We pack science kits for a large schools distributor, whose buyers ask for a lower price every autumn. For next year's list they want a small two-wheel robot car that pupils build themselves and program on an Arduino Uno type of controller.

1. Volume is 10,000 a year. Our cost, without cells, is to be 16 euros at most.
2. We are a small plastics firm and can't pay for a mould for anything over 100 mm across.
3. Pupils build it with hand tools and no glue. We or a school technician do any soldering.
4. It fits a storage bay 260 mm long, 190 wide and 190 high, wires included, and weighs no more than 550 g with cells.
5. Four AA cells (6 V) last a 45-minute lesson. Swapped battery leads do no harm, and one switch stops everything that moves.
6. It runs at 0.3 m/s or more on a smooth, dry classroom floor, and climbs a 5 degree ramp with 100 g of add-on modules on M3 screws.
7. It turns round in a lane 320 mm wide.
8. It follows black tape 19 mm wide, and finds a wall 2 m away anywhere in the half circle ahead.
9. It survives a hand pressing 50 N on the middle of its top, 50 N on its front against a wall, and a 10 N knock from the front anywhere on the distance sensor or its mount.
10. When it drives straight past a chair leg, the leg must not hook a wheel.
11. Schools' spare wheels must fit. They are 66 mm across and 25 wide, and sit on a shaft end 5.4 mm round, 3.7 over two flats and 10 long. An inboard end of the same section, at least 8 mm long, takes a speed disc.
12. The controller keeps the Uno's outline, fixing holes and pin rows.

The designer's answer:

**What the floor and the hands ask**

I size the drive at the limits: 550 g of car and 100 g of modules weigh 6.4 N. On a 5 degree ramp, with 3 % rolling drag, the pull is 6.4 × (0.087 + 0.03) = 0.75 N. On a 33 mm wheel radius that is 0.012 N m for each of two wheels. For 0.3 m/s the wheels must turn at 87 rpm.

The hand matters more. Two driven wheels, steered by their difference in speed, turn the car on the spot, and a third support stands at the tail. A fixed skid is cheaper but scrubs sideways in every turn, so I take a one-inch swivel castor. Its wheel touches the floor up to 126 mm behind the axle. With 50 N pressed 55 mm behind the axle, the bending moment is 50 × 55 × 71 / 126 = 1,550 N mm, and each drive wheel carries about 17 N with the car's own weight.

**A flat deck, because of the mould limit**

A moulded tub would be stiff, but at over 200 mm long it breaks the tooling limit. Two full decks would double the sheet. I choose one laser-cut deck of 2.5 mm acrylic, with a small shelf only where the distance sensor needs height. This is the choice that the cost aim drives most: it needs no mould, and a change costs only a new cutting file.

Across the spare slots about 97 mm of width is left, not counting the rear wings, so the stress is 6 × 1,550 / (97 × 2.5²) = 15 MPa. With a modulus of 3,000 MPa the deck sags about 5 mm; at 2 mm thick it would sag 10. The vents' corners raise the stress locally, to an estimated 37 MPa. Cast acrylic breaks near 70.

The waist is 103 mm wide and clears the tyres by 3.5 mm a side. Ahead of the wheels and behind them the deck spreads into wings 164 mm across. That is 2 mm beyond each tyre, so a chair leg slides past, forwards and in reverse.

**Drives that hang from the deck**

The motor is a 130 size, 9,600 rpm on 6 V. Laid across the car, its 25 mm body would set the thickness of the drive. I lay it lengthwise and turn the motion with a crown gear, which keeps the case at 18.8 mm and leaves 62 mm between the two drives for speed discs. Four meshes, 24/8, 36/9, 27/18 and 32/12, give 1:48. The wheel is rated at 0.03 N m and 100 rpm, against the 0.012 N m needed, and at 0.08 N m stalled.

At 20,000 drives a year, moulds for small parts pay. The case halves are ABS and open straight off the seam. The gears and the output shaft are acetal and run without bushes. The shaft needs draft to leave its mould, so I give it its full size at the middle of each end. Sized at the inner bearing instead, the inboard end would come out 0.1 to 0.3 mm thin, and a speed disc would sit loose. The deck lies only 11 mm above the axle and would stop any disc over 22 mm across, so a slot above each makes room for 26 mm. At stall the last mesh carries 0.08 / 0.008 = 10 N. On the 12-tooth pinion, loaded over 2.15 mm of its width, with module 0.5 and form factor 0.3, that is 31 MPa. A hand on the deck bends the output shaft where its flats begin: 17 N × 17.2 mm / 10 mm³ = 29 MPa, about half of what acetal bears. A palm on the shield, over the axle, makes that 28 N and 48 MPa, too near the limit for the sharp step there, which needs a radius.

Two flat acrylic tabs clamp each case between them, on two M3 × 30 screws. Their T-heads hang on the deck, so no bent bracket is needed. The wheel load sits 27 mm outboard of the case's seam and pries the inner tab down with 17 × 27.1 / 10.4 = 44 N. On its two shoulders that is about 7 MPa.

The rims are moulded ABS, pushed onto the shaft's flats, where four small crush ribs grip. Hollow rubber tyres are stretched over them.

**Seeing the tape and the wall**

Two reflective sensors straddle the tape. At 32 mm centres there are 23 mm between their inner lenses, 2 mm to spare on each side of 19 mm tape. A long slot across the nose lets them be moved. They sit 89 mm ahead of the axle, where the foot of a 5 degree ramp already stands 7.8 mm high. Hung on 20 mm standoffs they clear the floor by 14 mm. That is near the end of this type of sensor's 15 mm range, so it stays open. Their boards reach 92 mm ahead of the axle, so the deck's nose runs to 94 mm and meets a wall first. Cut at 79 mm, it would leave the blow to the boards. Two slots in the nose let a screwdriver down to the trimmers.

For walls, fixed ultrasonic rangers would each see only a narrow cone. One ranger on a 9 g servo sweeps the whole half circle. A head of about 20 g at 20 mm radius, brought to 500 degrees a second in 0.05 s, takes 0.0014 N m; the servo gives 0.05. The servo lies across the shelf, which puts the pan axis 5.3 mm off the centre line. The ranger is screwed behind an upright plate with two ears, which stands in the head's foot on a tenon and two M3 screws. Plate and shelf are 4 mm thick. In the deck's 2.5 mm, a 10 N knock at an ear tip would put up to 81 MPa on the lands under the plate's nuts, and one at eye height an estimated 41 MPa on the corners of the shelf's window.

**Six volts, spent carefully**

Bipolar bridges would lose about 2 V of the cells' 6, so the motor shield has MOSFET bridges that lose about 0.1 V. With both motors and the servo stalled the car draws 2.8 A, only 0.2 A inside the 3 A of the rocker switch, so the stall currents are to be measured before release. A resetting fuse and a reverse-polarity MOSFET guard the inlet. A blocking diode keeps USB power away from the drives, so that the switch really is the only way to run them. The bridges, regulator and guards are specified but not in the model yet.

The shield plugs onto the controller, which stands on three 20 mm standoffs; its fourth hole lies over a drive. The four cells, the heaviest load, sit near the castor and balance the head. The line sensors' jumpers climb through a round well in the deck, the motor leads rise through a hole behind each motor, and the ranger's four jumpers stand in a free loop that gives slack for panning.

**Building and mending it**

The castor's spacers go on first, because its two front screws lie flush under the cell holder. Then come the standoffs and the inner tabs. Each drive slides in from the side with its outer tab, and its own screws pilot it. A speed disc over 22 mm across can't pass under the deck to the shaft's end, so it goes on first: the drive then rises from below, with the disc into its slot, and the outer tab follows from the side. The castor, switch and holder follow, then the boards, shelf, head and wheels, and last the jumpers and cells. The cells' red lead passes down a vent before it meets the switch, so that joint is made on the deck. To change a drive, one pulls off the wheel, frees two leads and undoes two screws.

**Check against the brief**

- Cost: not costed. The flat cut deck, tabs and shelf, and the single swept ranger, serve it.
- Moulds under 100 mm: met; the largest moulded piece is the 66 mm tyre.
- Hand tools, no glue: met, if we press the pinions onto the motors first, and we or a technician solder the switch midway. The two flush screws may be drawn only to 0.1 N m, or the acrylic may craze, so we must fit them or pack a key that slips.
- Size: met, at 233 × 164 × about 167 mm, from the nose to the trailing castor and up to the jumper loop.
- Mass: met by estimate, 495 g.
- Lesson on one set of cells: to be tested. About 0.6 A for 45 minutes is 0.45 Ah.
- Swapped leads: to be tested on the first boards. One switch: met by the circuit as specified.
- Speed: met, 100 rpm × 0.207 m = 0.35 m/s. Ramp with 100 g: met, in torque and clearance.
- Lane: met, 277 mm with the castor trailing.
- Tape: the spacing suits it; reading it from 14 mm is to be tested. If the signal is too weak, 25 mm standoffs still clear the ramp by 1 mm.
- Half circle: to be tested. The servo turns 90 degrees each way, but the horn's 21 teeth set the head in steps of 17 degrees, so one end can fall up to 9 short, which the width of the beam must cover. Range of 2 m: to be tested.
- Hand, 50 N: to be tested, because of the vents' corners and those at the roots of the rear wings, and because a palm may land on the shield, whose controller has one corner without a standoff and needs a prop there.
- Front against a wall, 50 N: met. The deck strikes a flat wall 2 mm before the line sensor boards. Ahead of the 62 mm slot the nose is 24 mm deep, so its middle sees 6 × (50 × 62 / 4) / (2.5 × 24²) = 3 MPa, and the strips beside the trimmers' slots about 5. The longer nose is the price of reading the tape early.
- Knock, 10 N: missed by the horn, and to be tested because of the servo. The acrylic plate and shelf hold by these sums: at 4 mm the nuts' lever and the lands both grow, and with a knock at an ear tip the lands see at most 81 × (2.5 / 4)² = 32 MPa. The corners of the servo shelf's window take an estimated 41 × (2.5 / 4)² = 16 MPa at eye height, and 16 × 50 / 33 = 24 at an ear tip. A knock at an ear tip also twists the servo with 10 × 0.023 = 0.23 N m; it stalls at 0.15, so its gears are to be tested, and must be metal, at a higher price, if they strip. The same knock tips the head back with 10 × 0.034 = 0.34 N m on the horn's two nylon arms, only 1.5 mm thick. That twists them with 170 / (0.27 × 4.5 × 1.5²) = 62 MPa; nylon yields in shear near 45, so the horn must be metal. The 2 mm foot sees 6 × 340 / (27 × 2²) = 19 MPa behind its tenon slot, whose sharp corners are still to be worked out, as is the deck under the shelf's posts.
- Chair leg: met, by 2 mm a side, forwards and in reverse.
- Spare wheels: the shaft end keeps within about 0.1 mm of the standard section, but its flats run only 9.5 of the 10 mm and must start at the case. The wheels' grip is to be tested. Speed disc: met in size, up to 26 mm across, if one over 22 mm goes on before its drive is hung. The inboard end is 9 mm long, 8.5 of it with flats, and strays from the standard section by at most 2 × 4.5 × tan 0.6° = 0.09 mm, plus 0.01 mm of play; the disc's grip is to be tested too.
- Uno outline and holes: met. Pin rows: open, with the first Uno's rows of 6, 6, 8 and 8 pins. Today's has 8, 6, 8 and 10, so two rows must grow by two pins each, unless the buyer says that the older rows will do.

Release waits for the costing and for the changes, sums and tests named above.

design.py (build123d, millimetres) builds the pieces and their assembly, and ends with product, the parts list, where each made piece names the folder of its shop programs. Its other words: bodies: what moves as one, the first standing still; joins: how the copies of a body hold; joints: a tree, each at 0 in the pose drawn; couples: gears, screws, belts and cables; rolls: how it runs on the floor; cables: drawn only; order: each copy with the way it comes from, and how far; show: about six seconds of the product at work; along: threaded on before the wire is fixed; yearly: how many are made in a year; spec: the ratings, loads, sizes and flows of such a product; drives: what moves each axis; tools: tool points with their payload. Part 1 of 2:

FILE: design.py
"""Two-wheel robot car: acrylic deck, two 1:48 gearmotors, tail castor, controller with motor shield
panning ultrasonic head and two line sensors. The nose points to -y, the wheel axle lies at y = 0."""
import math

from build123d import *


UP = (Align.CENTER, Align.CENTER, Align.MIN)
DOWN = (Align.CENTER, Align.CENTER, Align.MAX)
SIDES = (1, -1)  # the robot's left, then its right
SHEET, THIN_SHEET, THICK_SHEET = 2.5, 2, 4  # black acrylic: deck; motor tabs and head foot; shelf and cat plate
SLOT_PLAY, RELIEF_R = 0.2, 0.6  # round reliefs take the notch out of loaded inside corners
DRAFT, SEAT_DRAFT = 1, 0.6  # on walls; on shafts, bores and seats
M3_CLEAR, M2_CLEAR, M16_CLEAR = 3.2, 2.2, 1.8
SUNK_HEAD, SUNK_CLEAR = 6.72, 3.4  # ISO 10642 M3

# Wheels
WHEEL_D, WHEEL_W, TRACK = 66, 25, 135
AXLE_Z = WHEEL_D / 2
RIM_D, RIM_BORE, RIM_RIDGE = 52, 49.2, 1  # the ridge lies between the tyre's beads
BEAD_W, TYRE_STRETCH, TYRE_WALL = 2.4, 1.2, 2  # the beads are stretched onto the rim
SHOULDER_R, SIDEWALL_R, CROWN_W, ROOM_R = 32.5, 28.6, 14, 28.7
TREAD_COUNT, TREAD_DEPTH, BLOCK_L, BLOCK_SLANT = 25, 0.7, 5.6, 30
CHEVRON_Z, SHOULDER_Z = (0.5, 6.4), (7.6, 11.6)
SPOKES, SPOKE_BACK, SPOKE_FACE, SPOKE_TIP_W, SPOKE_ROOT_R = 5, 8, 10, 4.6, 11.5
RING_BORE, RING_FACE, LIP_BORE = 43, 9.4, 47.6
DISH_D, DISH_FLOOR, CAP_D, CAP_TOP, RIM_WALL = 13, 6.2, 7.4, 9.6, 1.6
HUB_D, HUB_GAP, HUB_CORE, RIB_T = 8.2, 1, 3.2, 1.1
HUB_PLAY, CRUSH_H, CRUSH_R, CRUSH_PITCH = 0.04, 0.08, 0.4, 2  # the socket slips on; four crush ribs grip, 0.12 across the flats

# TT gearmotor: z along the output shaft from the seam of the case, the motor at -x
CASE_W, CASE_T, CASE_FRONT, CASE_REAR, CASE_WALL, CASE_R = 22.5, 18.8, 11.3, -26.3, 1.2, 5
CASE_X = 40.4  # its seam, from the car's centre line
MOUNT_X, MOUNT_PITCH, MOUNT_D = -20.5, 17, 3.3  # the upper nut lies with a flat against the deck, which keeps it from turning
CRADLE_END, CRADLE_T, MOTOR_X, MOTOR_PLAY = -36.5, 17.6, -25.2, 0.1
HOOK_X, HOOK_L, HOOK_W, STRAP_W, STRAP_T, STRAP_END, STRAP_STRETCH = -32, 2.4, 3.6, 9, 0.9, -28.4, 0.4
CASE_SCREW_X, CASE_SCREW_Y, CASE_SCREW_SINK, CASE_SCREW_L = -23, 5.2, 1.5, 12
CASE_SCREW_PILOT, CASE_SCREW_CLEAR, CASE_SCREW_BORE = 1.4, 2.1, 3.5  # for 1.7 mm tapping screws
MOUNT_HOLES, CASE_SCREWS = [(MOUNT_X, s * MOUNT_PITCH / 2) for s in SIDES], [(CASE_SCREW_X, s * CASE_SCREW_Y) for s in SIDES]
PEGS, PEG_D, PEG_H = [(8.1, 8.05), (8.1, -8.05), (-7, 9.3), (-7, -9.3)], 1.5, 2
SHAFT_D, SHAFT_FLATS, SHAFT_OUT, SHAFT_IN = 5.4, 3.7, 10, 9  # standard TT wheel shaft
SHAFT_CORE, RUN_PLAY, END_PLAY, THRUST_PLAY = 1.9, 0.12, 0.15, 0.05  # the last behind the crown gear
PIN_D, PIN_L, PIN_Z, PIN_PLAY, PIN_FLOAT, PIN_LEAD = 2, 18, -8, 0.01, 0.1, 0.25  # the gear pin sits 2.2 deep in each half of the case
STUD_D, STUD_H = 4, 2  # the standard TT locating stud, which holds the pin's outer socket
MODULE, PRESSURE_ANGLE, BACKLASH = 0.5, 20, 0.05
# Teeth, profile shift, addendum and dedendum of the four meshes: 24/8 x 36/9 x 27/18 x 32/12 = 48.
# The teeth are long, so that each mesh keeps a contact ratio over 1.1 with all running play taken up
MOTOR_PINION, CROWN_TEETH = (8, 0.3, 0.95, 1.25), 24
CROWN_PINION, IDLER_WHEEL = (9, 0.4, 0.95, 1.4), (36, -0.4, 1.2, 1.3)
IDLER_PINION, SECOND_WHEEL = (18, 0, 1.15, 1.4), (27, 0, 1.15, 1.4)
SECOND_PINION, OUTPUT_WHEEL = (12, 0.4, 1, 1.4), (32, 0.14, 1.15, 1.3)
PIN_X = -MODULE * (CROWN_PINION[0] + IDLER_WHEEL[0]) / 2
CROWN_R, CROWN_TOOTH_H = (5.8, 6.8), 1.1
CROWN_HUB_D = 7  # wider than the boss that it runs on, so that the gate's stub stands free
GATE_NOTCH_W, GATE_NOTCH_DEPTH = 1.4, 0.5  # across the hubs of idler and second gear: it sinks the gate's stub below their thrust faces
CROWN_ROOT_W, CROWN_TIP_W = (1, 1.56), (0.43, 0.24)  # at the inner and the outer end of a tooth
# Heights of the gear stack
CROWN_Z = (-5.8, -3.95, -2.75, 1.35)  # hub, disc, its face, top of the pinion
IDLER_Z = (-1.8, -1.15, 0.85, 5.2)  # hub, wheel, its face, top of the pinion
SECOND_Z = (CROWN_Z[3] + END_PLAY, 3, 4.9, 7.5)
OUTPUT_Z = (IDLER_Z[3] + END_PLAY, SECOND_Z[3])
INNER_SOCKET = (THRUST_PLAY - CROWN_Z[0], PIN_FLOAT - PIN_Z)  # mouth and floor, from the seam
OUTER_SOCKET = (SECOND_Z[3] + END_PLAY, PIN_Z + PIN_L + PIN_FLOAT)
PINION_L, PINION_PRESS = 4.6, 0.02
KNURL_D, KNURL_L, KNURL_TEETH = (2.18, 1.84), 3, 8  # on the motor's shaft, over and under the ridges
# Motor size 130
MOTOR_D, MOTOR_FLATS, MOTOR_L, MOTOR_CAP, MOTOR_BOSS, MOTOR_BOSS_H = 20.1, 15.1, 25, 5, 6.1, 1.6
MOTOR_SHAFT_D, MOTOR_SHAFT_L, MOTOR_TAG_X, MOTOR_TAG_L = 2, 9, 6.6, 3

# Deck
DECK_Z = AXLE_Z + CASE_W / 2
DECK_TOP = DECK_Z + SHEET
DECK_W, BUMPER_W, BUMPER_Y, NOSE_Y, TAIL_CORNER_Y, TAIL_Y = 103, 164, -44, -94, 124, 131  # the wings stand 2 outside the tyres, the nose 2 ahead of the line sensors
REAR_WING = (50, 84)  # where a rear wing's tip ends, and where its slant meets the waist
NOSE_CORNER, CORNER_R = (50, -86), 2  # where the nose's arc runs into the wings; on the wings' tips and the other corners
NOSE_SLOT_Y, NOSE_SLOT_L, WING_SLOT = -68, 62, ((39, -65.5), (70, -49))
NOSE_HOLES = [(7.5, -74.5), (48, -66.5), (61, -59.5), (43, -35)]
FRONT_VENTS, FRONT_VENT = [(x, -45) for x in (27, 35, 43)], (4.5, 7)
REAR_VENTS, REAR_VENT = [(41, y) for y in (76, 84, 92)], (9, 4.5)
WIRE_WELL_Y, WIRE_WELL_D = -52, 21
TRIMMER_SLOT = (20, 5)  # a screwdriver's way to the line sensors' trimmers
DISC_SLOT_X, DISC_SLOT = CASE_X - (CASE_T + SHAFT_IN) / 2, (SHAFT_IN, 16)  # room for speed discs up to 26 across
SPARE_HOLES = [(0, -20), (0, -5), (0, 10), (0, 25), (10, 7), (-10, 7), (44, 120), (-44, 120)]
SPARE_SLOT_AT, SPARE_SLOT_L = (19, 49), 13  # lengthwise, the way that the deck spans
MID_SPAN_Y = 55
LEAD_HOLE_AT, LEAD_HOLE_D = (43, 61), 6
TAB_W, TAB_HEAD_W, TAB_HEAD_H, TAB_EDGE, NOTCH_LEAD = 13.5, 17, 5, 4.75, 0.6
TAB_X = (CASE_X - (CASE_T + THIN_SHEET) / 2, CASE_X + (CASE_T + THIN_SHEET) / 2)

# One-inch swivel castor
CASTOR_Y, CASTOR_SPACER, CASTOR_PITCH, CASTOR_PLATE, CASTOR_SHEET = 113, 10, (28, 24), (36, 32), 1
CASTOR_WHEEL_D, CASTOR_WHEEL_W, CASTOR_TRAIL, CASTOR_RACE, CASTOR_AXLE, CASTOR_RIVET = 25, 13, 13, 23, 4, 5
CASTOR_H = DECK_Z - CASTOR_SPACER
CASTOR_REAR, CASTOR_FRONT = ([(a * CASTOR_PITCH[0] / 2, CASTOR_Y + b * CASTOR_PITCH[1] / 2) for a in SIDES] for b in SIDES)
CASTOR_HOLES = CASTOR_REAR + CASTOR_FRONT

# Holder for four IEC LR6 (AA) cells, and the switch
HOLDER_Y, HOLDER_W, HOLDER_L, HOLDER_H, HOLDER_R, HOLDER_FLOOR, HOLDER_WALL = 92, 63, 58, 16.5, 5, 1.8, 1.2
CELL_D, CELL_L, CELL_PITCH = 14.3, 50.3, 15
CELL_Z = HOLDER_FLOOR + CELL_D / 2
CELLS = [((k - 1.5) * CELL_PITCH, 1 if k % 2 else -1) for k in range(4)]  # x, and the way that plus points
CELL_PLUS = HOLDER_L / 2 - HOLDER_WALL - 0.8
HOLDER_SCREW_X = 1.5 * CELL_PITCH
SWITCH_AT, SWITCH_RIM, SWITCH_CUT, SWITCH_DEPTH = (-41, 107), (10.5, 15, 1.5), (8.5, 13.5), 10.5
SWITCH_TAGS, SWITCH_TAG_L, SWITCH_TILT = (0, -5), 6, 11

# Servo size SG90 on its shelf
POST_AT, POST_L = (10.5, -35), 30
SHELF_Z = DECK_TOP + POST_L
SHELF_W, SHELF_Y = 42, (-57, -30)
SERVO_Y, SERVO_L, SERVO_W, SERVO_UP, SERVO_DOWN, SERVO_AXIS_X = -47, 22.8, 12.2, 6.8, 15.9, -5.3
SERVO_EARS, SERVO_EAR_T, SERVO_PITCH, SERVO_COLLAR, SERVO_COLLAR_TOP = 32.3, 2.5, 27.8, 11.6, 10.8
SPLINE_D, SPLINE_ROOT, SPLINE_TEETH, SPLINE_TOP, SERVO_LEAD_Z = 4.8, 4.3, 21, 14.8, -12
LEAD_NOTCH = (1.6, 3.9)  # the servo's lead passes the shelf here, folded up along the case
HORN_L, HORN_T, HORN_HUB, HORN_TOP, HORN_SCREW_X = 32, 1.5, 7, 16, 12
SERVO_Z = SHELF_Z + THICK_SHEET

# Head: from the pan axis on the underside of the foot
PAN = 6
FOOT_W, FOOT_Y, FOOT_BORE, PLATE_Y = 38, (-15, 10), 5, -10
PLATE_W, EYE_Z, BROW, EAR_TIP, EAR_ROOT_X = 48, 15, 12.2, 17.5, 15  # BROW and the tips: above the eyes
TUFT_X, TUFT_TIP, TUFT_ROOT_X, TIP_R = 10, 15.8, 5, 0.8
TENON_W, T_SLOT_X, T_SLOT_LAND, NUT_POCKET = 10.5, 13.5, 1.6, (5.9, 3.1)
WINDOW, WINDOW_Z, MOUTH = (11.6, 4.4), 8.2, (11.8, 5.3)

# Circuit boards
PCB_T, PITCH, PIN_SQ, PIN_OUT, PIN_TAIL = 1.6, 2.54, 0.64, 6, 3
FINE_HOLE, PIN_HOLE, LUG_DRILL = 0.8, 1.0, 2.3
SOCKET_H, PLUG_L, CONTACT_GRIP, BEND_BACK, PLUG_LEAD = 8.5, 12, 0.04, 0.8, 0.4
# Ranger, size HC-SR04: its underside faces forward
RANGER, RANGER_HOLES = (45, 20), (41, 16.5)
CAN_D, CAN_H, CAN_PITCH, CAN_BORE, CAN_LEGS = 16, 12, 26, 12.6, 10
CRYSTAL_Y, CRYSTAL_LEGS, RANGER_HEADER_Y = -7.4, 4.88, 7.5
CRYSTAL_CAN, CRYSTAL_FLANGE = (10.2, 3.7, 3.5), (11.05, 4.65, 0.6)  # HC-49S
# Line sensor, size TCRT5000 module: from its fixing hole
LINE_X, LINE_POST_L, LINE_W, LINE_Y = 16, 20, 14, (-24, 8)
LINE_Z = DECK_Z - LINE_POST_L - PCB_T
REFLEX_Y, REFLEX, REFLEX_LEGS, REFLEX_LIFT = -21, (10.2, 5.8, 4.6), (5.5, 2.54), 2.2
REFLEX_PEG, REFLEX_PEG_D, REFLEX_NOTCH = (-4.5, 1.9), 0.8, (1.2, 1.5)
TRIMMER_AT, TRIMMER, LINE_HEADER_Y = (-3.1, -14), (6.8, 6.8, 4.8), 5.6
TRIMMER_LEGS = [(-PITCH, 0), (0, PITCH), (PITCH, 0)]
# Controller and shield: outline, holes and header rows of the Arduino Uno, from its front left corner
UNO_AT, UNO_POST_L = (-26.5, -23), 20
UNO_L, UNO_W = 68.58, 53.34
UNO_OUTLINE = [(0, 0), (66.04, 0), (66.04, 2.54), (UNO_L, 5.08), (UNO_L, 37.85), (66.04, 40.39), (66.04, 51.82), (64.52, UNO_W), (0, UNO_W)]
UNO_HOLES = [(13.97, 2.54), (15.24, 50.8), (66.04, 7.62), (66.04, 35.56)]
UNO_POSTS = [(UNO_AT[0] + x, UNO_AT[1] + y) for x, y in UNO_HOLES[:3]]  # the fourth hole lies over a gearmotor
SHORT_ROWS, LONG_ROWS = [(39.37, 2.54), (57.15, 2.54)], [(32.77, 50.8), (54.61, 50.8)]  # power, analogue; digital
UNO_Z = DECK_TOP + UNO_POST_L
SHIELD_Z = UNO_Z + PCB_T + SOCKET_H + PITCH
JACK_AT, JACK_LEGS, JACK_TURNS = (10.2, 7.62), [(0, 0), (-6, 0), (-3, -4.7)], (90, 90, 0)  # barrel socket DC-005, 5.5 x 2.1
JACK_BLADE, JACK_SLOT = (2.4, 0.4), (3, 1)  # its flat legs, and their plated slots
USB_AT, USB_LEGS, USB_LUGS = (8.6, 38.1), [(0, -1.25), (0, 1.25), (-2, 1.25), (-2, -1.25)], [(-4.71, 6.02), (-4.71, -6.02)]  # USB type B, pins 1 to 4
POLE_PITCH, POLE_HOLE, POLE_WIRE_Z = 5, 1.3, 3.4
MOTOR_TERMINALS, POWER_TERMINAL = [((64.4, 27.5), 90), ((4.2, 21.3), -90)], (19.5, 4.2)
SENSOR_ROWS_AT, SERVO_ROWS_AT, LINK_AT = (57.15, 8.6), (7.4, 49.2), (33, 6.5)
JUMPER_D, LEAD_D, SERVO_WIRE_D = 1.3, 1.4, 1.1


def both_sides(points):
    return [(side * x, y) for x, y in points for side in SIDES]


def grid(columns, rows=1, at=(0, 0), pitch=PITCH):
    return [(at[0] + (i - (columns - 1) / 2) * pitch, at[1] + (j - (rows - 1) / 2) * pitch) for j in range(rows) for i in range(columns)]


def moved(points, at, turn=0):
    c, s = math.cos(math.radians(turn)), math.sin(math.radians(turn))
    return [(at[0] + c * x - s * y, at[1] + s * x + c * y) for x, y in points]


def at_height(z, sketch):
    return Plane.XY.offset(z) * sketch


def discs(diameter, places=((0, 0),)):
    with BuildSketch() as sketch:
        with Locations(*places):
            Circle(diameter / 2)
    return sketch.sketch


def corners(size):
    return [(a * size[0] / 2, b * size[1] / 2) for a in SIDES for b in SIDES]


# ---------------------------------------------------------------- acrylic plates

def tab_slot(wider=0):
    """Room for a motor tab's neck, with a relief in each corner."""
    size = (THIN_SHEET + SLOT_PLAY + wider, TAB_W + SLOT_PLAY)
    with BuildSketch() as slot:
        Rectangle(*size)
        with Locations(*corners((size[0] - RELIEF_R, size[1] - 1.5 * RELIEF_R))):
            Circle(RELIEF_R)
    return slot.sketch


def wing_end(start, inward, tip):
    """Where the arc that leaves start, square to inward, runs into the round about tip."""
    span = tip - start
    radius = (span.length ** 2 - CORNER_R ** 2) / (2 * (span.dot(inward) - CORNER_R))
    return tip + (tip - start - inward * radius).normalized() * CORNER_R


def make_deck():
    half, tip = DECK_W / 2, Vector(BUMPER_W / 2 - CORNER_R, BUMPER_Y - CORNER_R)
    left, right = both_sides([NOSE_CORNER])
    slot, notch = tab_slot(), tab_slot(THIN_SHEET)
    with BuildPart() as deck:
        with BuildSketch() as plan:
            with BuildLine():
                nose = ThreePointArc(right, (0, NOSE_Y), left)
                wing = TangentArc(left, wing_end(nose @ 1, (nose.arc_center - nose @ 1).normalized(), tip), tangent=nose % 1)
                nib = TangentArc(wing @ 1, (tip.X, BUMPER_Y), tangent=wing % 1)
                flank = Polyline(nib @ 1, (half, BUMPER_Y), (half, -BUMPER_Y), (BUMPER_W / 2, -BUMPER_Y), (BUMPER_W / 2, REAR_WING[0]),
                                 (half, REAR_WING[1]), (half, TAIL_CORNER_Y))
                mirror([wing, nib, *flank.edges()], about=Plane.YZ)
                ThreePointArc((-half, TAIL_CORNER_Y), (0, TAIL_Y), (half, TAIL_CORNER_Y))
            make_face()
            fillet([v for v in plan.vertices() if abs(abs(v.X) - half) < 0.01 or v.Y > 0], CORNER_R)
        extrude(amount=SHEET)
        with BuildSketch():  # each inner tab drops into a slot; the outer one slides into a notch
            with Locations(*both_sides([(TAB_X[0], -MOUNT_X)])):
                add(slot)
            with Locations(*both_sides([(TAB_X[1] + THIN_SHEET / 2, -MOUNT_X)])):
                add(notch)
        extrude(amount=SHEET, mode=Mode.SUBTRACT)
        fillet([e for e in deck.edges().filter_by(Axis.Z) if abs(e.center().X) > half - 0.01 and abs(e.center().Y + MOUNT_X) < TAB_W], NOTCH_LEAD)
        with BuildSketch():  # slots and windows for sensors, wires and the switch
            with Locations((0, NOSE_SLOT_Y)):
                SlotOverall(NOSE_SLOT_L, M3_CLEAR)
            for side in SIDES:
                a, b = (Vector(side * x, y) for x, y in WING_SLOT)
                SlotCenterPoint((a + b) / 2, b, M3_CLEAR)
            with Locations(*both_sides([SPARE_SLOT_AT])):
                SlotOverall(SPARE_SLOT_L, M3_CLEAR, rotation=90)
            with Locations(*both_sides(FRONT_VENTS)):
                RectangleRounded(*FRONT_VENT, 0.5)
            with Locations(*both_sides(REAR_VENTS)):
                RectangleRounded(*REAR_VENT, 0.5)
            with Locations(*both_sides([(DISC_SLOT_X, 0)])):
                RectangleRounded(*DISC_SLOT, 1.5)
            with Locations(*both_sides([(LINE_X, NOSE_SLOT_Y + TRIMMER_AT[1])])):
                SlotOverall(*TRIMMER_SLOT)
            with Locations(SWITCH_AT):
                Rectangle(*SWITCH_CUT)
        extrude(amount=SHEET, mode=Mode.SUBTRACT)
        with Locations((0, WIRE_WELL_Y)):
            Hole(WIRE_WELL_D / 2)
        with Locations(*both_sides([LEAD_HOLE_AT])):
            Hole(LEAD_HOLE_D / 2)
        with Locations(*both_sides([*NOSE_HOLES, POST_AT, (HOLDER_SCREW_X, HOLDER_Y)]), *UNO_POSTS, *CASTOR_REAR, *SPARE_HOLES):
            Hole(M3_CLEAR / 2)
        with Locations(*[(x, y, SHEET) for x, y in CASTOR_FRONT]):  # flush under the cell holder; the spacers bear the load, so 0.1 N m is enough
            CounterSinkHole(SUNK_CLEAR / 2, SUNK_HEAD / 2, counter_sink_angle=90)
    return deck.part


def make_motor_tab():
    """Drawn flat, from the middle between its holes."""
    neck, foot = DECK_TOP - AXLE_Z, -MOUNT_PITCH / 2 - TAB_EDGE
    with BuildPart() as tab:
        with BuildSketch() as outline:
            Polygon((TAB_W / 2, foot), (TAB_W / 2, neck), (TAB_HEAD_W / 2, neck), (TAB_HEAD_W / 2, neck + TAB_HEAD_H),
                    (-TAB_HEAD_W / 2, neck + TAB_HEAD_H), (-TAB_HEAD_W / 2, neck), (-TAB_W / 2, neck), (-TAB_W / 2, foot), align=None)
            rows = outline.vertices().group_by(Axis.Y)
            fillet(rows[0] + rows[-1], 1)
        extrude(amount=THIN_SHEET)
        with Locations((0, MOUNT_PITCH / 2), (0, -MOUNT_PITCH / 2)):
            Hole(M3_CLEAR / 2)
    return tab.part


def make_servo_shelf():
    with BuildPart() as shelf:
        with BuildSketch():
            with Locations((0, sum(SHELF_Y) / 2)):
                RectangleRounded(SHELF_W, SHELF_Y[1] - SHELF_Y[0], 2)
            with Locations((0, SERVO_Y)):
                RectangleRounded(SERVO_L + 0.5, SERVO_W + 0.5, 0.85, mode=Mode.SUBTRACT)
            with Locations((-(SERVO_L + 0.5) / 2, SERVO_Y)):
                RectangleRounded(2 * LEAD_NOTCH[0], LEAD_NOTCH[1], RELIEF_R, mode=Mode.SUBTRACT)
        extrude(amount=THICK_SHEET)
        with Locations(*both_sides([(SERVO_PITCH / 2, SERVO_Y)])):
            Hole(M2_CLEAR / 2)
        with Locations(*both_sides([POST_AT])):
            Hole(M3_CLEAR / 2)
        notch_end = -(SERVO_L + 0.5) / 2 - LEAD_NOTCH[0]  # one screw's hole opens into the notch, as it does in the servo's ear
        fillet([e for e in shelf.edges().filter_by(Axis.Z) if abs(e.center().X - notch_end) < 0.01 and abs(e.center().Y - SERVO_Y) < M2_CLEAR / 2], 0.2)
    return shelf.part


def make_head_foot():
    with BuildPart() as foot:
        with BuildSketch():
            with Locations((0, sum(FOOT_Y) / 2)):
                RectangleRounded(FOOT_W, FOOT_Y[1] - FOOT_Y[0], 1)
            with Locations((0, PLATE_Y)):
                Rectangle(TENON_W + SLOT_PLAY, THICK_SHEET + SLOT_PLAY, mode=Mode.SUBTRACT)
        extrude(amount=THIN_SHEET)
        Hole(FOOT_BORE / 2)  # the way to the horn's screw
        with Locations(*both_sides([(HORN_SCREW_X, 0)])):
            Hole(M2_CLEAR / 2)
        with Locations(*both_sides([(T_SLOT_X, PLATE_Y)])):
            Hole(M3_CLEAR / 2)
    return foot.part


def make_cat_plate():
    """Drawn flat, from the middle between the eyes."""
    half = [(TENON_W / 2, -EYE_Z - SHEET), (TENON_W / 2, -EYE_Z), (PLATE_W / 2, -EYE_Z), (PLATE_W / 2, EAR_TIP),
            (EAR_ROOT_X, BROW), (TUFT_X, BROW), (TUFT_X, TUFT_TIP), (TUFT_ROOT_X, BROW)]
    with BuildPart() as plate:
        with BuildSketch() as outline:
            Polygon(*half, *[(-x, y) for x, y in reversed(half)], align=None)
            fillet([v for v in outline.vertices() if v.Y > BROW + 1 or abs(v.X) > FOOT_W / 2], TIP_R)
        extrude(amount=THICK_SHEET)
        with BuildSketch():
            with Locations((0, WINDOW_Z)):
                Rectangle(*WINDOW)  # clears the header's solder tails
            with Locations((0, CRYSTAL_Y)):
                SlotOverall(*MOUTH)  # clears the crystal's flange
            with Locations(*both_sides([(T_SLOT_X, T_SLOT_LAND - EYE_Z)])):  # T-slots for M3 nuts
                Rectangle(*NUT_POCKET, align=(Align.CENTER, Align.MIN))
                Rectangle(M3_CLEAR, 2 * T_SLOT_LAND + 1)
                with Locations(*both_sides([(NUT_POCKET[0] / 2, RELIEF_R)])):
                    Circle(RELIEF_R)
        extrude(amount=THICK_SHEET, mode=Mode.SUBTRACT)
        with Locations(*both_sides([(CAN_PITCH / 2, 0)])):
            Hole((CAN_D + 2 * SLOT_PLAY) / 2)
        with Locations(*corners(RANGER_HOLES)):
            Hole(M16_CLEAR / 2)
    return plate.part


# ---------------------------------------------------------------- wheels

def tyre_section(sink, bore):
    """The tyre's outline, lowered by sink and closed along the radius bore."""
    side, crown = WHEEL_W / 2, CROWN_W / 2
    with BuildSketch(Plane.YZ) as section:
        with BuildLine():
            top = ThreePointArc((SHOULDER_R - sink, -crown), (WHEEL_D / 2 - sink, 0), (SHOULDER_R - sink, crown))
            TangentArc(top @ 1, (SIDEWALL_R, side), tangent=top % 1)
            TangentArc(top @ 0, (SIDEWALL_R, -side), tangent=-(top % 0))
            Polyline((SIDEWALL_R, side), (bore, side), (bore, -side), (SIDEWALL_R, -side))
        make_face()
    return section.sketch


def tread_blocks():
    """One pitch of the tread: two chevron blocks and two shoulder blocks."""
    sweep_back = (CHEVRON_Z[1] - CHEVRON_Z[0]) * math.tan(math.radians(BLOCK_SLANT))
    with BuildPart() as blocks:
        with BuildSketch(Plane.YZ.offset(ROOM_R - 1)):
            near, far = CHEVRON_Z
            Polygon((-BLOCK_L / 2 - sweep_back / 2, near), (BLOCK_L / 2 - sweep_back / 2, near),
                    (BLOCK_L / 2 + sweep_back / 2, far), (-BLOCK_L / 2 + sweep_back / 2, far), align=None)
            with Locations((sweep_back / 2, sum(SHOULDER_Z) / 2)):
                Rectangle(BLOCK_L, SHOULDER_Z[1] - SHOULDER_Z[0])
            mirror(about=Plane.XZ)
        extrude(amount=WHEEL_D / 2 + 1 - ROOM_R + 1)
    return blocks.part


def tyre_room():
    """The hollow between the beads."""
    side, sink = WHEEL_W / 2 - BEAD_W, TREAD_DEPTH + TYRE_WALL
    with BuildSketch(Plane.XZ) as section:
        with BuildLine():
            ThreePointArc((ROOM_R, -side), (WHEEL_D / 2 - sink, 0), (ROOM_R, side))
            Polyline((ROOM_R, side), (0, side), (0, -side), (ROOM_R, -side))
        make_face()
        fillet(section.vertices().group_by(Axis.X)[-1], 1)
    return section.sketch


def make_tyre():
    blocks = tread_blocks()
    with BuildPart() as tyre:
        with PolarLocations(0, TREAD_COUNT):
            add(blocks)
        revolve(tyre_section(0, RIM_D / 2), Axis.Z, mode=Mode.INTERSECT)
        revolve(tyre_section(TREAD_DEPTH, (RIM_D - TYRE_STRETCH) / 2), Axis.Z)
        revolve(tyre_room(), Axis.Z, mode=Mode.SUBTRACT)
    return tyre.part


def flatted(diameter, across):
    with BuildSketch() as section:
        Circle(diameter / 2)
        Rectangle(across, diameter + 1, mode=Mode.INTERSECT)
    return section.sketch


def serrated(over, under, teeth):
    with BuildSketch() as outline:
        Polygon(*[moved([((under if k % 2 else over) / 2, 0)], (0, 0), 180 * k / teeth)[0] for k in range(2 * teeth)], align=None)
    return outline.sketch


def shaft_gain(z):
    """What the draft adds to the output shaft's thickness: nothing in the middle of the wheel's seat and of the speed disc's."""
    middle = CASE_T / 2 + SHAFT_OUT / 2 if z >= OUTPUT_Z[1] else -CASE_T / 2 - SHAFT_IN / 2
    return 2 * math.tan(math.radians(SEAT_DRAFT)) * math.copysign(1, middle) * (middle - z)


def make_rim():
    """From the wheel's middle plane, its outer face up."""
    half, ridge, seat = WHEEL_W / 2, WHEEL_W / 2 - BEAD_W - 0.1, RIM_D / 2
    hub_end = CASE_X + CASE_T / 2 + HUB_GAP - TRACK / 2
    dish_back, lean = DISH_FLOOR - RIM_WALL, math.tan(math.radians(DRAFT))
    with BuildPart() as rim:
        with BuildSketch(Plane.XZ):  # barrel, ridge, lip and ring
            Polygon((RIM_BORE / 2, -half), (seat - 0.5, -half), (seat, 0.5 - half), (seat, -ridge), (seat + RIM_RIDGE - 2 * ridge * lean, 0.8 - ridge),
                    (seat + RIM_RIDGE, ridge), (seat, ridge), (seat, half - 0.5), (seat - 0.5, half), (LIP_BORE / 2 + 0.6, half), (LIP_BORE / 2, RING_FACE),
                    (RING_BORE / 2, RING_FACE), (RING_BORE / 2, SPOKE_BACK), (RIM_BORE / 2 - (half + SPOKE_BACK) * lean, SPOKE_BACK), align=None)
        revolve(axis=Axis.Z)
        with BuildSketch(Plane.XY.offset(SPOKE_BACK)) as star:
            tip, pitch = LIP_BORE / 2 + 0.5, 360 / SPOKES
            Polygon(*[p for k in range(SPOKES) for p in (*moved([(tip, -SPOKE_TIP_W / 2), (tip, SPOKE_TIP_W / 2)], (0, 0), k * pitch),
                                                         *moved([(SPOKE_ROOT_R - 1, 0)], (0, 0), (k + 0.5) * pitch))], align=None)
            fillet([v for v in star.vertices() if math.hypot(v.X, v.Y) < SPOKE_ROOT_R], 3)
            Circle(DISH_D / 2 + 0.8, mode=Mode.SUBTRACT)
        extrude(amount=SPOKE_FACE - SPOKE_BACK)
        with BuildSketch(Plane.XZ):  # dish, cap and hub
            Polygon((0, hub_end), (HUB_D / 2, hub_end), (HUB_D / 2 + (dish_back - hub_end) * lean, dish_back), (DISH_D / 2 + RIM_WALL - 0.4, dish_back),
                    (DISH_D / 2 + RIM_WALL, SPOKE_FACE), (DISH_D / 2, SPOKE_FACE), (DISH_D / 2 - 0.4, DISH_FLOOR), (CAP_D / 2, DISH_FLOOR),
                    (CAP_D / 2 - 0.2, CAP_TOP - 0.5), (CAP_D / 2 - 0.7, CAP_TOP), (0, CAP_TOP), align=None)
        revolve(axis=Axis.Z)
        with BuildSketch(Plane.XY.offset(SPOKE_BACK)):  # a rib behind each spoke
            with PolarLocations((HUB_D + RIM_BORE) / 4, SPOKES):
                Rectangle((RIM_BORE - HUB_D) / 2 + 0.4, RIB_T)
            Circle(DISH_D / 2 + 0.8, mode=Mode.SUBTRACT)
        extrude(amount=dish_back - SPOKE_BACK, taper=DRAFT)
        depth, gain = SHAFT_OUT - HUB_GAP, shaft_gain(CASE_T / 2 + HUB_GAP) + HUB_PLAY  # socket for the standard TT shaft
        with BuildSketch(Plane.XY.offset(hub_end)):
            Circle((SHAFT_D + gain) / 2)
            Rectangle(SHAFT_FLATS + gain, 2 * SHAFT_D, mode=Mode.INTERSECT)
            with GridLocations(SHAFT_FLATS + gain + 2 * (CRUSH_R - CRUSH_H), CRUSH_PITCH, 2, 2):
                Circle(CRUSH_R, mode=Mode.SUBTRACT)
        extrude(amount=depth, taper=SEAT_DRAFT, mode=Mode.SUBTRACT)
        extrude(at_height(hub_end, flatted(SHAFT_D + 0.8, SHAFT_FLATS + 0.8)), 0.6, taper=40, mode=Mode.SUBTRACT)
        with BuildSketch(Plane.XY.offset(hub_end + depth)):  # cored up into the cap
            Circle(HUB_CORE / 2)
        extrude(amount=CAP_TOP - RIM_WALL - hub_end - depth, taper=SEAT_DRAFT, mode=Mode.SUBTRACT)
    return rim.part


# ---------------------------------------------------------------- gearmotor

def gear_outline(teeth, shift, addendum, dedendum, gap_first=False):
    """Involute teeth, with a tooth at -x, or a gap at +x."""
    angle = math.radians(PRESSURE_ANGLE)
    pitch = MODULE * teeth / 2
    base, tip, root = pitch * math.cos(angle), pitch + MODULE * (addendum + shift), pitch + MODULE * (shift - dedendum)
    involute = lambda a: math.tan(a) - a
    half = (MODULE * (math.pi / 2 + 2 * shift * math.tan(angle)) - BACKLASH / 2) / (2 * pitch) + involute(angle)
    start = max(base, root)

    def flank(k, r, side):
        a = (math.pi / teeth if gap_first else math.pi) + 2 * math.pi * k / teeth + side * (half - involute(math.acos(min(1, base / r))))
        return r * math.cos(a), r * math.sin(a)

    edges = []
    for k in range(teeth):
        for side in SIDES:
            edges.append(Edge.make_three_point_arc(*(flank(k, r, side) for r in (start, (start + tip) / 2, tip))))
            if root < base:
                edges.append(Edge.make_line(flank(k, root, side), flank(k, base, side)))
        edges.append(Edge.make_line(flank(k, tip, -1), flank(k, tip, 1)))
        edges.append(Edge.make_line(flank(k, root, 1), flank(k + 1, root, -1)))
    with BuildSketch() as outline:
        make_face(edges)
    return outline.sketch


def make_motor_pinion():
    with BuildPart() as pinion:
        extrude(gear_outline(*MOTOR_PINION), PINION_L, dir=(0, 0, 1))
        Hole((MOTOR_SHAFT_D - PINION_PRESS) / 2)
        chamfer(pinion.edges().filter_by(GeomType.CIRCLE).filter_by(lambda e: e.is_closed), 0.2)
    return pinion.part


def crown_tooth():
    with BuildPart() as tooth:
        for r, root, tip in zip(CROWN_R, CROWN_ROOT_W, CROWN_TIP_W):
            with BuildSketch(Plane.YZ.offset(r)):
                Polygon((-root / 2, 0), (root / 2, 0), (tip / 2, CROWN_TOOTH_H), (-tip / 2, CROWN_TOOTH_H), align=None)
        loft(ruled=True)
    return tooth.part


def make_crown_gear():
    hub, disc, face, top = CROWN_Z
    tooth = crown_tooth()
    with BuildPart() as gear:
        with Locations((0, 0, disc)):
            Cylinder(CROWN_R[1] + 0.15, face - disc, align=UP)
            Cylinder(CROWN_HUB_D / 2, disc - hub, align=DOWN)
        with Locations((0, 0, face)):
            with PolarLocations(0, CROWN_TEETH, start_angle=180 / CROWN_TEETH):
                add(tooth)
        extrude(at_height(face, gear_outline(*CROWN_PINION, gap_first=True)), top - face, dir=(0, 0, 1))
        Hole((PIN_D + RUN_PLAY) / 2)
        chamfer(gear.edges().filter_by(GeomType.CIRCLE).filter_by(lambda e: e.is_closed and e.radius < PIN_D), PIN_LEAD)
    return gear.part


def compound_gear(heights, wheel, pinion, shaft, bore, draft, gap_first):
    hub, low, face, top = heights
    with BuildPart() as gear:
        extrude(at_height(low, gear_outline(*wheel, gap_first)), face - low, dir=(0, 0, 1))
        extrude(at_height(face, gear_outline(*pinion, gap_first)), top - face, dir=(0, 0, 1))
        with Locations((0, 0, low)):
            Cylinder(shaft / 2 + CASE_WALL, low - hub, align=DOWN)
        with BuildSketch(Plane.XY.offset(hub)):
            Rectangle(shaft + CASE_WALL, GATE_NOTCH_W, align=(Align.MIN, Align.CENTER))
        extrude(amount=GATE_NOTCH_DEPTH, taper=15, mode=Mode.SUBTRACT)
        with BuildSketch(Plane.XZ):  # the bore follows its shaft's draft, with a lead-in at both ends
            wide, narrow, lead = bore / 2, bore / 2 - (top - hub) * math.tan(math.radians(draft)), 0.3
            Polygon((0, hub), (narrow + lead, hub), (narrow, hub + lead), (wide, top - lead), (wide + lead, top), (0, top), align=None)
        revolve(axis=Axis.Z, mode=Mode.SUBTRACT)
    return gear.part


def make_idler_gear():
    return compound_gear(IDLER_Z, IDLER_WHEEL, IDLER_PINION, SHAFT_D, SHAFT_D + shaft_gain(IDLER_Z[3]) + RUN_PLAY, SEAT_DRAFT, False)


def make_second_gear():
    return compound_gear(SECOND_Z, SECOND_WHEEL, SECOND_PINION, PIN_D, PIN_D + RUN_PLAY, 0, True)


def make_output_shaft():
    shoulder = CASE_T / 2 + 0.5
    with BuildPart() as shaft:
        extrude(at_height(OUTPUT_Z[0], gear_outline(*OUTPUT_WHEEL)), OUTPUT_Z[1] - OUTPUT_Z[0], dir=(0, 0, 1))
        for way, root, tip in ((-1, OUTPUT_Z[0], -CASE_T / 2 - SHAFT_IN), (1, OUTPUT_Z[1], CASE_T / 2 + SHAFT_OUT)):
            extrude(at_height(root, discs(SHAFT_D + shaft_gain(root))), way * shoulder - root, taper=SEAT_DRAFT)
            gain = shaft_gain(way * shoulder) - 0.01
            extrude(at_height(way * shoulder, flatted(SHAFT_D + gain, SHAFT_FLATS + gain)), tip - way * shoulder, taper=SEAT_DRAFT)
            chamfer(shaft.edges().group_by(Axis.Z)[-1 if way > 0 else 0], 0.3)
            core = (CASE_T + SHAFT_IN + SHAFT_OUT - CASE_WALL) / 2  # cored from both ends
            extrude(at_height(tip, discs(SHAFT_CORE)), -way * core, taper=SEAT_DRAFT, mode=Mode.SUBTRACT)
    return shaft.part


def case_outline(inset, rear):
    with BuildSketch() as outline:
        with Locations((rear, 0)):
            Rectangle(CASE_FRONT - inset - rear, CASE_W - 2 * inset, align=(Align.MIN, Align.CENTER))
        fillet(outline.vertices().group_by(Axis.X)[-1], CASE_R - inset)
    return outline.sketch


def motor_seat():
    with BuildPart() as seat:  # for the size 130 motor
        with BuildSketch():
            with Locations((MOTOR_X, 0)):
                Rectangle(MOTOR_L, 2 * CASE_W, align=(Align.MAX, Align.CENTER))
        extrude(amount=(MOTOR_FLATS + MOTOR_PLAY) / 2, taper=SEAT_DRAFT)
        with BuildSketch(Plane.YZ):
            Circle((MOTOR_D + MOTOR_PLAY) / 2)
        extrude(amount=MOTOR_X - MOTOR_L, mode=Mode.INTERSECT)
    return seat.part


def case_half(way, shaft_boss, pin_boss):
    """What both halves share: the seam at z = 0, the floor above it, with bosses that end at these heights."""
    half, floor = CASE_T / 2, CASE_T / 2 - CASE_WALL
    with BuildPart() as cradle:
        with BuildSketch():
            with Locations((CRADLE_END, 0)):
                Rectangle(MOTOR_X - CRADLE_END, 2 * CASE_W, align=(Align.MIN, Align.CENTER))
        extrude(amount=CRADLE_T / 2, taper=DRAFT)
        with BuildSketch(Plane.YZ):
            Circle(CASE_W / 2 - 0.1)
        extrude(amount=CRADLE_END, mode=Mode.INTERSECT)
    with BuildPart() as room:
        extrude(case_outline(CASE_WALL, MOTOR_X + CASE_WALL), floor, taper=DRAFT)
        fillet(room.faces().sort_by(Axis.Z)[-1].edges(), CASE_WALL / 3)
        with BuildSketch(Plane.XY.offset(floor)):  # posts round the screws and pegs
            with Locations(*MOUNT_HOLES, *CASE_SCREWS):
                Circle(MOUNT_D / 2 + CASE_WALL)
            with Locations(*[(CASE_SCREW_X, s * MOUNT_PITCH / 2) for s in SIDES]):
                Circle(MOUNT_D / 2 + CASE_WALL)
            with Locations(*PEGS):
                Circle(PEG_D / 2 + 1.1)
        extrude(amount=-floor - 1, taper=DRAFT, mode=Mode.SUBTRACT)
        with BuildSketch(Plane.XY.offset(floor)):
            Circle(SHAFT_D / 2 + CASE_WALL + 0.1)
        extrude(amount=shaft_boss - floor, taper=DRAFT, mode=Mode.SUBTRACT)
        with BuildSketch(Plane.XY.offset(floor)):
            with Locations((PIN_X, 0)):
                Circle(PIN_D / 2 + CASE_WALL + 0.1)
        extrude(amount=pin_boss - floor, taper=DRAFT, mode=Mode.SUBTRACT)
    with BuildPart() as case:
        extrude(case_outline(0, CASE_REAR), half, taper=DRAFT)
        chamfer(case.faces().sort_by(Axis.Z)[-1].edges(), 0.4)
        add(cradle.part)
        with Locations((HOOK_X, 0, CRADLE_T / 2)):  # hook for the strap
            Box(HOOK_L, HOOK_W, STRAP_T + 0.3, align=UP)
        chamfer(case.faces().sort_by(Axis.Z)[-1].edges().sort_by(Axis.X)[0], 0.8)
        add(room.part, mode=Mode.SUBTRACT)
        add(motor_seat(), mode=Mode.SUBTRACT)
        with Locations(Location((MOTOR_X, 0, 0), (0, 90, 0))):
            Cylinder((MOTOR_BOSS + MOTOR_PLAY) / 2, 2 * MOTOR_BOSS_H + 1, mode=Mode.SUBTRACT)
        extrude(discs(SHAFT_D + shaft_gain(way * half) + RUN_PLAY + 2 * half * math.tan(math.radians(SEAT_DRAFT))), half, taper=SEAT_DRAFT, mode=Mode.SUBTRACT)
        extrude(discs(MOUNT_D, MOUNT_HOLES), half, taper=SEAT_DRAFT, mode=Mode.SUBTRACT)
    return case.part


def pin_socket(mouth, floor):
    """It closes on the gear pin at its floor, and has a lead-in at its mouth."""
    close = (PIN_D + PIN_PLAY) / 2
    wide = close + (floor - mouth) * math.tan(math.radians(SEAT_DRAFT))
    with BuildPart() as socket:
        with BuildSketch(Plane.XZ):
            with Locations((PIN_X, 0)):
                Polygon((0, mouth), (wide + PIN_LEAD, mouth), (wide, mouth + PIN_LEAD), (close, floor), (0, floor), align=None)
        revolve(axis=Axis((PIN_X, 0, 0), (0, 0, 1)))
    return socket.part


def make_inner_case():
    shell, socket = case_half(-1, END_PLAY - IDLER_Z[0], INNER_SOCKET[0]), pin_socket(*INNER_SOCKET)
    with BuildPart() as case:
        add(shell)
        add(socket, mode=Mode.SUBTRACT)
        with Locations(*PEGS):
            Cylinder(PEG_D / 2, PEG_H, align=DOWN)
        chamfer(case.edges().group_by(Axis.Z)[0], 0.3)
        extrude(discs(CASE_SCREW_PILOT, CASE_SCREWS), CASE_SCREW_L - CASE_T / 2 + CASE_SCREW_SINK + 2, taper=SEAT_DRAFT, mode=Mode.SUBTRACT)
    return case.part


def make_outer_case():
    shell, socket = case_half(1, OUTPUT_Z[1] + END_PLAY, OUTER_SOCKET[0]), pin_socket(*OUTER_SOCKET)
    with BuildPart() as case:
        add(shell)
        with Locations((PIN_X, 0, CASE_T / 2)):
            Cone(STUD_D / 2, STUD_D / 2 - STUD_H * math.tan(math.radians(DRAFT)), STUD_H, align=UP)
        chamfer(case.edges().group_by(Axis.Z)[-1], 0.3)
        add(socket, mode=Mode.SUBTRACT)
        with Locations(*PEGS):
            Cylinder(PEG_D / 2 + 0.05, PEG_H + 0.5, align=UP, mode=Mode.SUBTRACT)
        extrude(discs(CASE_SCREW_CLEAR, CASE_SCREWS), CASE_T / 2, taper=SEAT_DRAFT, mode=Mode.SUBTRACT)
        extrude(at_height(CASE_T / 2, discs(CASE_SCREW_BORE, CASE_SCREWS)), -CASE_SCREW_SINK, mode=Mode.SUBTRACT)
    return case.part


def make_motor_strap():
    back = MOTOR_X - MOTOR_L
    with BuildPart() as strap:
        with BuildSketch(Plane.XZ) as outline:
            with Locations((back - STRAP_T, 0)):
                Rectangle(STRAP_END - back + STRAP_T, CRADLE_T + 2 * STRAP_T, align=(Align.MIN, Align.CENTER))
            fillet(outline.vertices().group_by(Axis.X)[0], 1.5 + STRAP_T)
            with Locations((back, 0)):
                RectangleRounded(2 * MOTOR_L, CRADLE_T, 1.5, align=(Align.MIN, Align.CENTER), mode=Mode.SUBTRACT)
        extrude(amount=STRAP_W / 2, both=True)
        with Locations((HOOK_X + HOOK_L / 2 - STRAP_STRETCH, 0, 0)):  # windows that are stretched onto the hooks
            Box(HOOK_L + 1, HOOK_W + 0.4, 2 * CASE_T, align=(Align.MAX, Align.CENTER, Align.CENTER), mode=Mode.SUBTRACT)
        with Locations(Location((back, 0, 0), (0, 90, 0))):
            Cylinder(MOTOR_BOSS / 2 + 0.1, 4 * STRAP_T, mode=Mode.SUBTRACT)
    return strap.part


def make_motor():
    """Its front at z = 0, its flats toward x."""
    with BuildPart() as motor:
        extrude(flatted(MOTOR_D, MOTOR_FLATS), MOTOR_CAP - MOTOR_L)
        fillet(motor.faces().sort_by(Axis.Z)[-1].edges(), 0.9)
        extrude(at_height(MOTOR_CAP - MOTOR_L, flatted(MOTOR_D - 1, MOTOR_FLATS - 1)), -MOTOR_CAP)
        Cylinder(MOTOR_BOSS / 2, MOTOR_BOSS_H, align=UP)
        with Locations((0, 0, -MOTOR_L)):
            Cylinder(MOTOR_BOSS / 2, MOTOR_BOSS_H, align=DOWN)
            with Locations((0, MOTOR_TAG_X), (0, -MOTOR_TAG_X)):
                Box(2, 0.4, MOTOR_TAG_L, align=DOWN)
        with Locations((0, 0, 1 - MOTOR_L)):
            Cylinder(MOTOR_SHAFT_D / 2 + 0.03, 2 * MOTOR_L, align=UP, mode=Mode.SUBTRACT)
        with Locations((0, 0, -MOTOR_L / 2)):  # the bore between the magnets
            Cylinder(6.6, 17, mode=Mode.SUBTRACT)
    return motor.part


def make_motor_rotor():
    with BuildPart() as rotor:
        with Locations((0, 0, MOTOR_SHAFT_L)):
            Cylinder(MOTOR_SHAFT_D / 2, MOTOR_SHAFT_L + MOTOR_L - 1.1, align=DOWN)
        chamfer(rotor.edges().group_by(Axis.Z)[-1], 0.2)
        knurl_top = MOTOR_SHAFT_L - (PINION_L - KNURL_L) / 2
        extrude(at_height(knurl_top, discs(MOTOR_SHAFT_D)), -KNURL_L, mode=Mode.SUBTRACT)
        extrude(at_height(knurl_top, serrated(*KNURL_D, KNURL_TEETH)), -KNURL_L)
        with BuildSketch(Plane.XY.offset(-6)):  # three wound poles
            Circle(6.3)
            with PolarLocations(5, 3):
                Rectangle(5, 1.6, mode=Mode.SUBTRACT)
        extrude(amount=-9)
        with Locations((0, 0, -4.1)):  # commutator and thrust collar
            Cylinder(2, 16.8, align=DOWN)
    return rotor.part


# ---------------------------------------------------------------- circuit boards

def row_pins(centres, count):
    return [p for at in centres for p in grid(count, at=at)]


STACK_PINS = row_pins(SHORT_ROWS, 6) + row_pins(LONG_ROWS, 8)
CAN_PINS = [(x + s * CAN_LEGS / 2, 0) for x in (-CAN_PITCH / 2, CAN_PITCH / 2) for s in SIDES]


def board(outline, holes):
    with BuildPart() as blank:
        extrude(outline, PCB_T)
        with BuildSketch():
            for diameter, places in holes:
                with Locations(*places):
                    Circle(diameter / 2)
        extrude(amount=PCB_T, mode=Mode.SUBTRACT)
    return blank.part


def uno_outline():
    with BuildSketch() as outline:
        Polygon(*UNO_OUTLINE, align=None)
    return outline.sketch


def make_controller_board():
    blank = board(uno_outline(), [(M3_CLEAR, UNO_HOLES), (PIN_HOLE, STACK_PINS + moved(USB_LEGS, USB_AT)), (LUG_DRILL, moved(USB_LUGS, USB_AT))])
    with BuildPart() as controller:
        add(blank)
        with BuildSketch():
            for at, turn in zip(moved(JACK_LEGS, JACK_AT), JACK_TURNS):
                with Locations(at):
                    SlotOverall(*JACK_SLOT, rotation=turn)
        extrude(amount=PCB_T, mode=Mode.SUBTRACT)
    return controller.part


def make_shield_board():
    poles = [p for at, turn in MOTOR_TERMINALS for p in moved(grid(5, pitch=POLE_PITCH), at, turn)] + grid(2, at=POWER_TERMINAL, pitch=POLE_PITCH)
    with BuildSketch() as outline:
        RectangleRounded(UNO_L, UNO_W, 1.5, align=Align.MIN)
    return board(outline.sketch, [(PIN_HOLE, STACK_PINS + grid(6, 3, SENSOR_ROWS_AT) + grid(3, 2, SERVO_ROWS_AT) + grid(2, at=LINK_AT)),
                                  (POLE_HOLE, poles)])


def make_ranger_board():
    with BuildSketch() as outline:
        Rectangle(*RANGER)
    return board(outline.sketch, [(M16_CLEAR, corners(RANGER_HOLES)), (PIN_HOLE, grid(4, at=(0, RANGER_HEADER_Y)) + CAN_PINS),
                                  (FINE_HOLE, grid(2, at=(0, CRYSTAL_Y), pitch=CRYSTAL_LEGS))])


def make_line_board():
    with BuildSketch() as outline:
        with Locations((0, sum(LINE_Y) / 2)):
            Rectangle(LINE_W, LINE_Y[1] - LINE_Y[0])
    return board(outline.sketch, [(M3_CLEAR, [(0, 0)]), (PIN_HOLE, grid(4, at=(0, LINE_HEADER_Y))),
                                  (FINE_HOLE, moved(corners(REFLEX_LEGS), (0, REFLEX_Y)) + moved(TRIMMER_LEGS, TRIMMER_AT))])


# ---------------------------------------------------------------- bought parts on the boards, each standing on z = 0

def header_bar(columns, rows=1):
    with BuildPart() as bar:
        with BuildSketch() as plan:
            Rectangle(columns * PITCH, rows * PITCH - 0.04)
            with GridLocations(PITCH, rows * PITCH, columns + 1, 2):
                Rectangle(0.6, 0.6, rotation=45, mode=Mode.SUBTRACT)
            with Locations(*grid(columns, rows)):
                Rectangle(PIN_SQ, PIN_SQ, mode=Mode.SUBTRACT)
        extrude(amount=PITCH)
    return bar.part


def header_pins(columns, rows=1):
    with BuildPart() as pins:
        with Locations(*[(x, y, -PIN_TAIL) for x, y in grid(columns, rows)]):
            Box(PIN_SQ, PIN_SQ, PIN_TAIL + PITCH + PIN_OUT, align=UP)
        chamfer(pins.edges().group_by(Axis.Z)[-1], 0.15)
    return pins.part


def socket_strip(count):
    with BuildPart() as strip:
        Box(count * PITCH, PITCH - 0.04, SOCKET_H, align=UP)
        with Locations(*grid(count)):
            Box(1.2, 1.2, SOCKET_H, align=UP, mode=Mode.SUBTRACT)
    return strip.part

def socket_contacts(count):
    with BuildPart() as contacts:
        with Locations(*grid(count)):
            Box(1.2, 1.2, SOCKET_H - 1, align=UP)
            Box(PIN_SQ, 0.3, PIN_TAIL, align=DOWN)
            with Locations((0, 0, 1.5)):
                Box(PIN_SQ - CONTACT_GRIP, PIN_SQ - CONTACT_GRIP, SOCKET_H, align=UP, mode=Mode.SUBTRACT)
    return contacts.part


def make_angled_bar():
    bar = header_bar(4)
    with BuildPart() as angled:
        with Locations(Location((0, BEND_BACK, PITCH / 2), (-90, 0, 0))):
            add(bar)
    return angled.part


def make_angled_pins():
    """They point to +y."""
    with BuildPart() as pins:
        with Locations(*[(x, -PIN_SQ / 2, (PITCH + PIN_SQ) / 2) for x, _ in grid(4)]):
            Box(PIN_SQ, PIN_SQ, (PITCH + PIN_SQ) / 2 + PIN_TAIL, align=(Align.CENTER, Align.MIN, Align.MAX))
            Box(PIN_SQ, PIN_SQ / 2 + BEND_BACK + PITCH + PIN_OUT, PIN_SQ, align=(Align.CENTER, Align.MIN, Align.MAX))
        chamfer(pins.edges().group_by(Axis.Y)[-1], 0.15)
    return pins.part


def plug(ways):
    """A crimped jumper socket, its mouth at z = 0."""
    with BuildPart() as housing:
        Box(ways * PITCH - 0.06, PITCH - 0.06, PLUG_L, align=UP)
        with Locations(*grid(ways)):
            Box(PIN_SQ - CONTACT_GRIP, PIN_SQ - CONTACT_GRIP, PIN_OUT + 0.5, align=UP, mode=Mode.SUBTRACT)
            with Locations((0, 0, PLUG_L)):
                Box(1.7, 1.7, 3, align=DOWN, mode=Mode.SUBTRACT)
            with Locations((0, PITCH / 2, PLUG_L / 2 - 1)):  # the contact's latch window
                Box(1.2, 0.9, 3, mode=Mode.SUBTRACT)
        with BuildSketch():  # lead-in
            with Locations(*grid(ways)):
                Rectangle(PIN_SQ + 2 * PLUG_LEAD, PIN_SQ + 2 * PLUG_LEAD)
        extrude(amount=PLUG_LEAD, taper=45, mode=Mode.SUBTRACT)
    return housing.part


def make_power_link():
    """A shorting link for two header pins, its mouth at z = 0."""
    with BuildPart() as link:
        Box(2 * PITCH - 0.06, PITCH - 0.06, PIN_OUT, align=UP)
        with Locations(*grid(2)):
            Box(PIN_SQ - CONTACT_GRIP, PIN_SQ - CONTACT_GRIP, PIN_OUT, align=UP, mode=Mode.SUBTRACT)
        with Locations((0, 0, PIN_OUT)):
            Box(PITCH + 1.4, 1.4, 1.5, align=DOWN, mode=Mode.SUBTRACT)
    return link.part


def terminal_housing(poles):
    """Wires enter from -y."""
    with BuildPart() as housing:
        with BuildSketch(Plane.YZ):
            Polygon((-4, 0), (3.6, 0), (3.6, 6.4), (2.8, 10), (-2.8, 10), (-4, 6.4), align=None)
        extrude(amount=poles * POLE_PITCH / 2, both=True)
        with Locations(*grid(poles, pitch=POLE_PITCH)):
            with Locations((0, -4, 1.2)):
                Box(3.8, 6.4, 4.8, align=(Align.CENTER, Align.MIN, Align.MIN), mode=Mode.SUBTRACT)
            with Locations((0, 0, 6)):
                Cylinder(1.9, 4, align=UP, mode=Mode.SUBTRACT)
            Cylinder(0.5, 1.2, align=UP, mode=Mode.SUBTRACT)
    return housing.part


def terminal_clamps(poles):
    with BuildPart() as clamps:
        with Locations(*[(x, 0, 1.2) for x, _ in grid(poles, pitch=POLE_PITCH)]):
            Box(3.8, 4.8, 4.8, align=UP)
            with Locations((0, -0.6, POLE_WIRE_Z - 1.2)):
                Box(2.6, 4.8, 2.8, mode=Mode.SUBTRACT)
            Cylinder(0.5, 1.2 + PIN_TAIL, align=DOWN)
            with Locations((0, 0, 4.8)):
                Cylinder(1.8, 3, align=UP)
            with Locations((0, 0, 7.8)):
                Box(4, 0.6, 1.6, mode=Mode.SUBTRACT)
    return clamps.part


def make_barrel_socket():
    """From its rear leg; the plug enters from -x."""
    with BuildPart() as socket:
        with BuildSketch(Plane.YZ.offset(0.8)):
            Rectangle(9, 6.5, align=(Align.CENTER, Align.MIN))
            with Locations((0, 6.5)):
                Circle(4)
        extrude(amount=-11)
        with Locations((-10.2, 0, 0)):
            Box(3.5, 9, 10.8, align=(Align.MAX, Align.CENTER, Align.MIN))
        with BuildSketch(Plane.YZ.offset(-13.7)):
            with Locations((0, 6.5)):
                Circle(3.2)
                Circle(1, mode=Mode.SUBTRACT)
        extrude(amount=9.5, mode=Mode.SUBTRACT)
        with Locations(*[Location((x, y, 1), (0, 0, turn)) for (x, y), turn in zip(JACK_LEGS, JACK_TURNS)]):
            Box(*JACK_BLADE, PIN_TAIL + 1, align=DOWN)
        with Locations((JACK_LEGS[2][0], JACK_LEGS[2][1] - JACK_BLADE[1] / 2, 1)):  # the switch's leg leaves by the side
            Box(JACK_BLADE[0], 1, 2.5, align=(Align.CENTER, Align.MIN, Align.MIN))
    return socket.part


def make_usb_socket():
    """From its rear legs; the plug enters from -x."""
    with BuildPart() as socket:
        with Locations((1.3, 0, 0)):
            Box(16.2, 12, 10.6, align=(Align.MAX, Align.CENTER, Align.MIN))
        with BuildSketch(Plane.YZ.offset(-14.9)):
            Polygon((-4.2, 1.4), (4.2, 1.4), (4.2, 7.6), (2.8, 9.2), (-2.8, 9.2), (-4.2, 7.6), align=None)
            with Locations((0, 5.3)):
                Rectangle(5.6, 3.2, mode=Mode.SUBTRACT)
        extrude(amount=8.9, mode=Mode.SUBTRACT)
        with Locations(*USB_LEGS):
            Cylinder(0.35, PIN_TAIL, align=DOWN)
        with Locations(*[(x, y, 1) for x, y in USB_LUGS]):
            Box(1.9, 0.6, PIN_TAIL + 1, align=DOWN)
    return socket.part


def make_transducer_can():
    with BuildPart() as can:
        Cylinder(CAN_D / 2, CAN_H, align=UP)
        fillet(can.edges().group_by(Axis.Z)[-1], 0.6)
        with Locations((0, 0, 4)):
            Cylinder(CAN_BORE / 2, CAN_H, align=UP, mode=Mode.SUBTRACT)
            Cylinder(1, 2, align=UP)
        with Locations((0, 0, 6)):  # the horn on the piezo disc
            Cone(1, 3.5, 2, align=UP)
        with Locations(*grid(2, pitch=CAN_LEGS)):
            Cylinder(0.4, PIN_TAIL, align=DOWN)
    return can.part


def make_transducer_mesh():
    with BuildPart() as mesh:
        with BuildSketch(Plane.XY.offset(CAN_H - 1)):
            Circle(CAN_BORE / 2)
            with Locations(*[p for p in grid(9, 9, pitch=1.25) if math.hypot(*p) < CAN_BORE / 2 - 0.8]):
                Rectangle(0.6, 0.6, mode=Mode.SUBTRACT)
        extrude(amount=0.3)
    return mesh.part


def make_crystal():
    with BuildPart() as crystal:
        with BuildSketch():
            SlotOverall(*CRYSTAL_CAN[:2])
        extrude(amount=CRYSTAL_CAN[2])
        fillet(crystal.edges().group_by(Axis.Z)[-1], 0.5)
        with BuildSketch():
            SlotOverall(*CRYSTAL_FLANGE[:2])
        extrude(amount=CRYSTAL_FLANGE[2])
        with Locations(*grid(2, pitch=CRYSTAL_LEGS)):
            Cylinder(0.25, PIN_TAIL, align=DOWN)
    return crystal.part


def make_reflex_housing():
    with BuildPart() as housing:
        with BuildSketch(Plane.XY.offset(REFLEX_LIFT)):
            RectangleRounded(*REFLEX[:2], 1.5)
        extrude(amount=REFLEX[2])
        with Locations((0, 0, 0)):  # the screen between lamp and eye, and its foot
            Box(0.9, REFLEX[1] - 1.6, REFLEX_LIFT + REFLEX[2] + 2, align=UP)
        with Locations(*grid(2, pitch=REFLEX_LEGS[0])):
            Cylinder(1.7, REFLEX_LIFT + REFLEX[2], align=UP, mode=Mode.SUBTRACT)
            Box(REFLEX_NOTCH[0], REFLEX[1], REFLEX_LIFT + REFLEX_NOTCH[1], align=UP, mode=Mode.SUBTRACT)
        with Locations((*REFLEX_PEG, REFLEX_LIFT)):  # the peg that marks the eye's end
            Cylinder(REFLEX_PEG_D / 2, REFLEX_LIFT - 0.4, align=DOWN)
    return housing.part
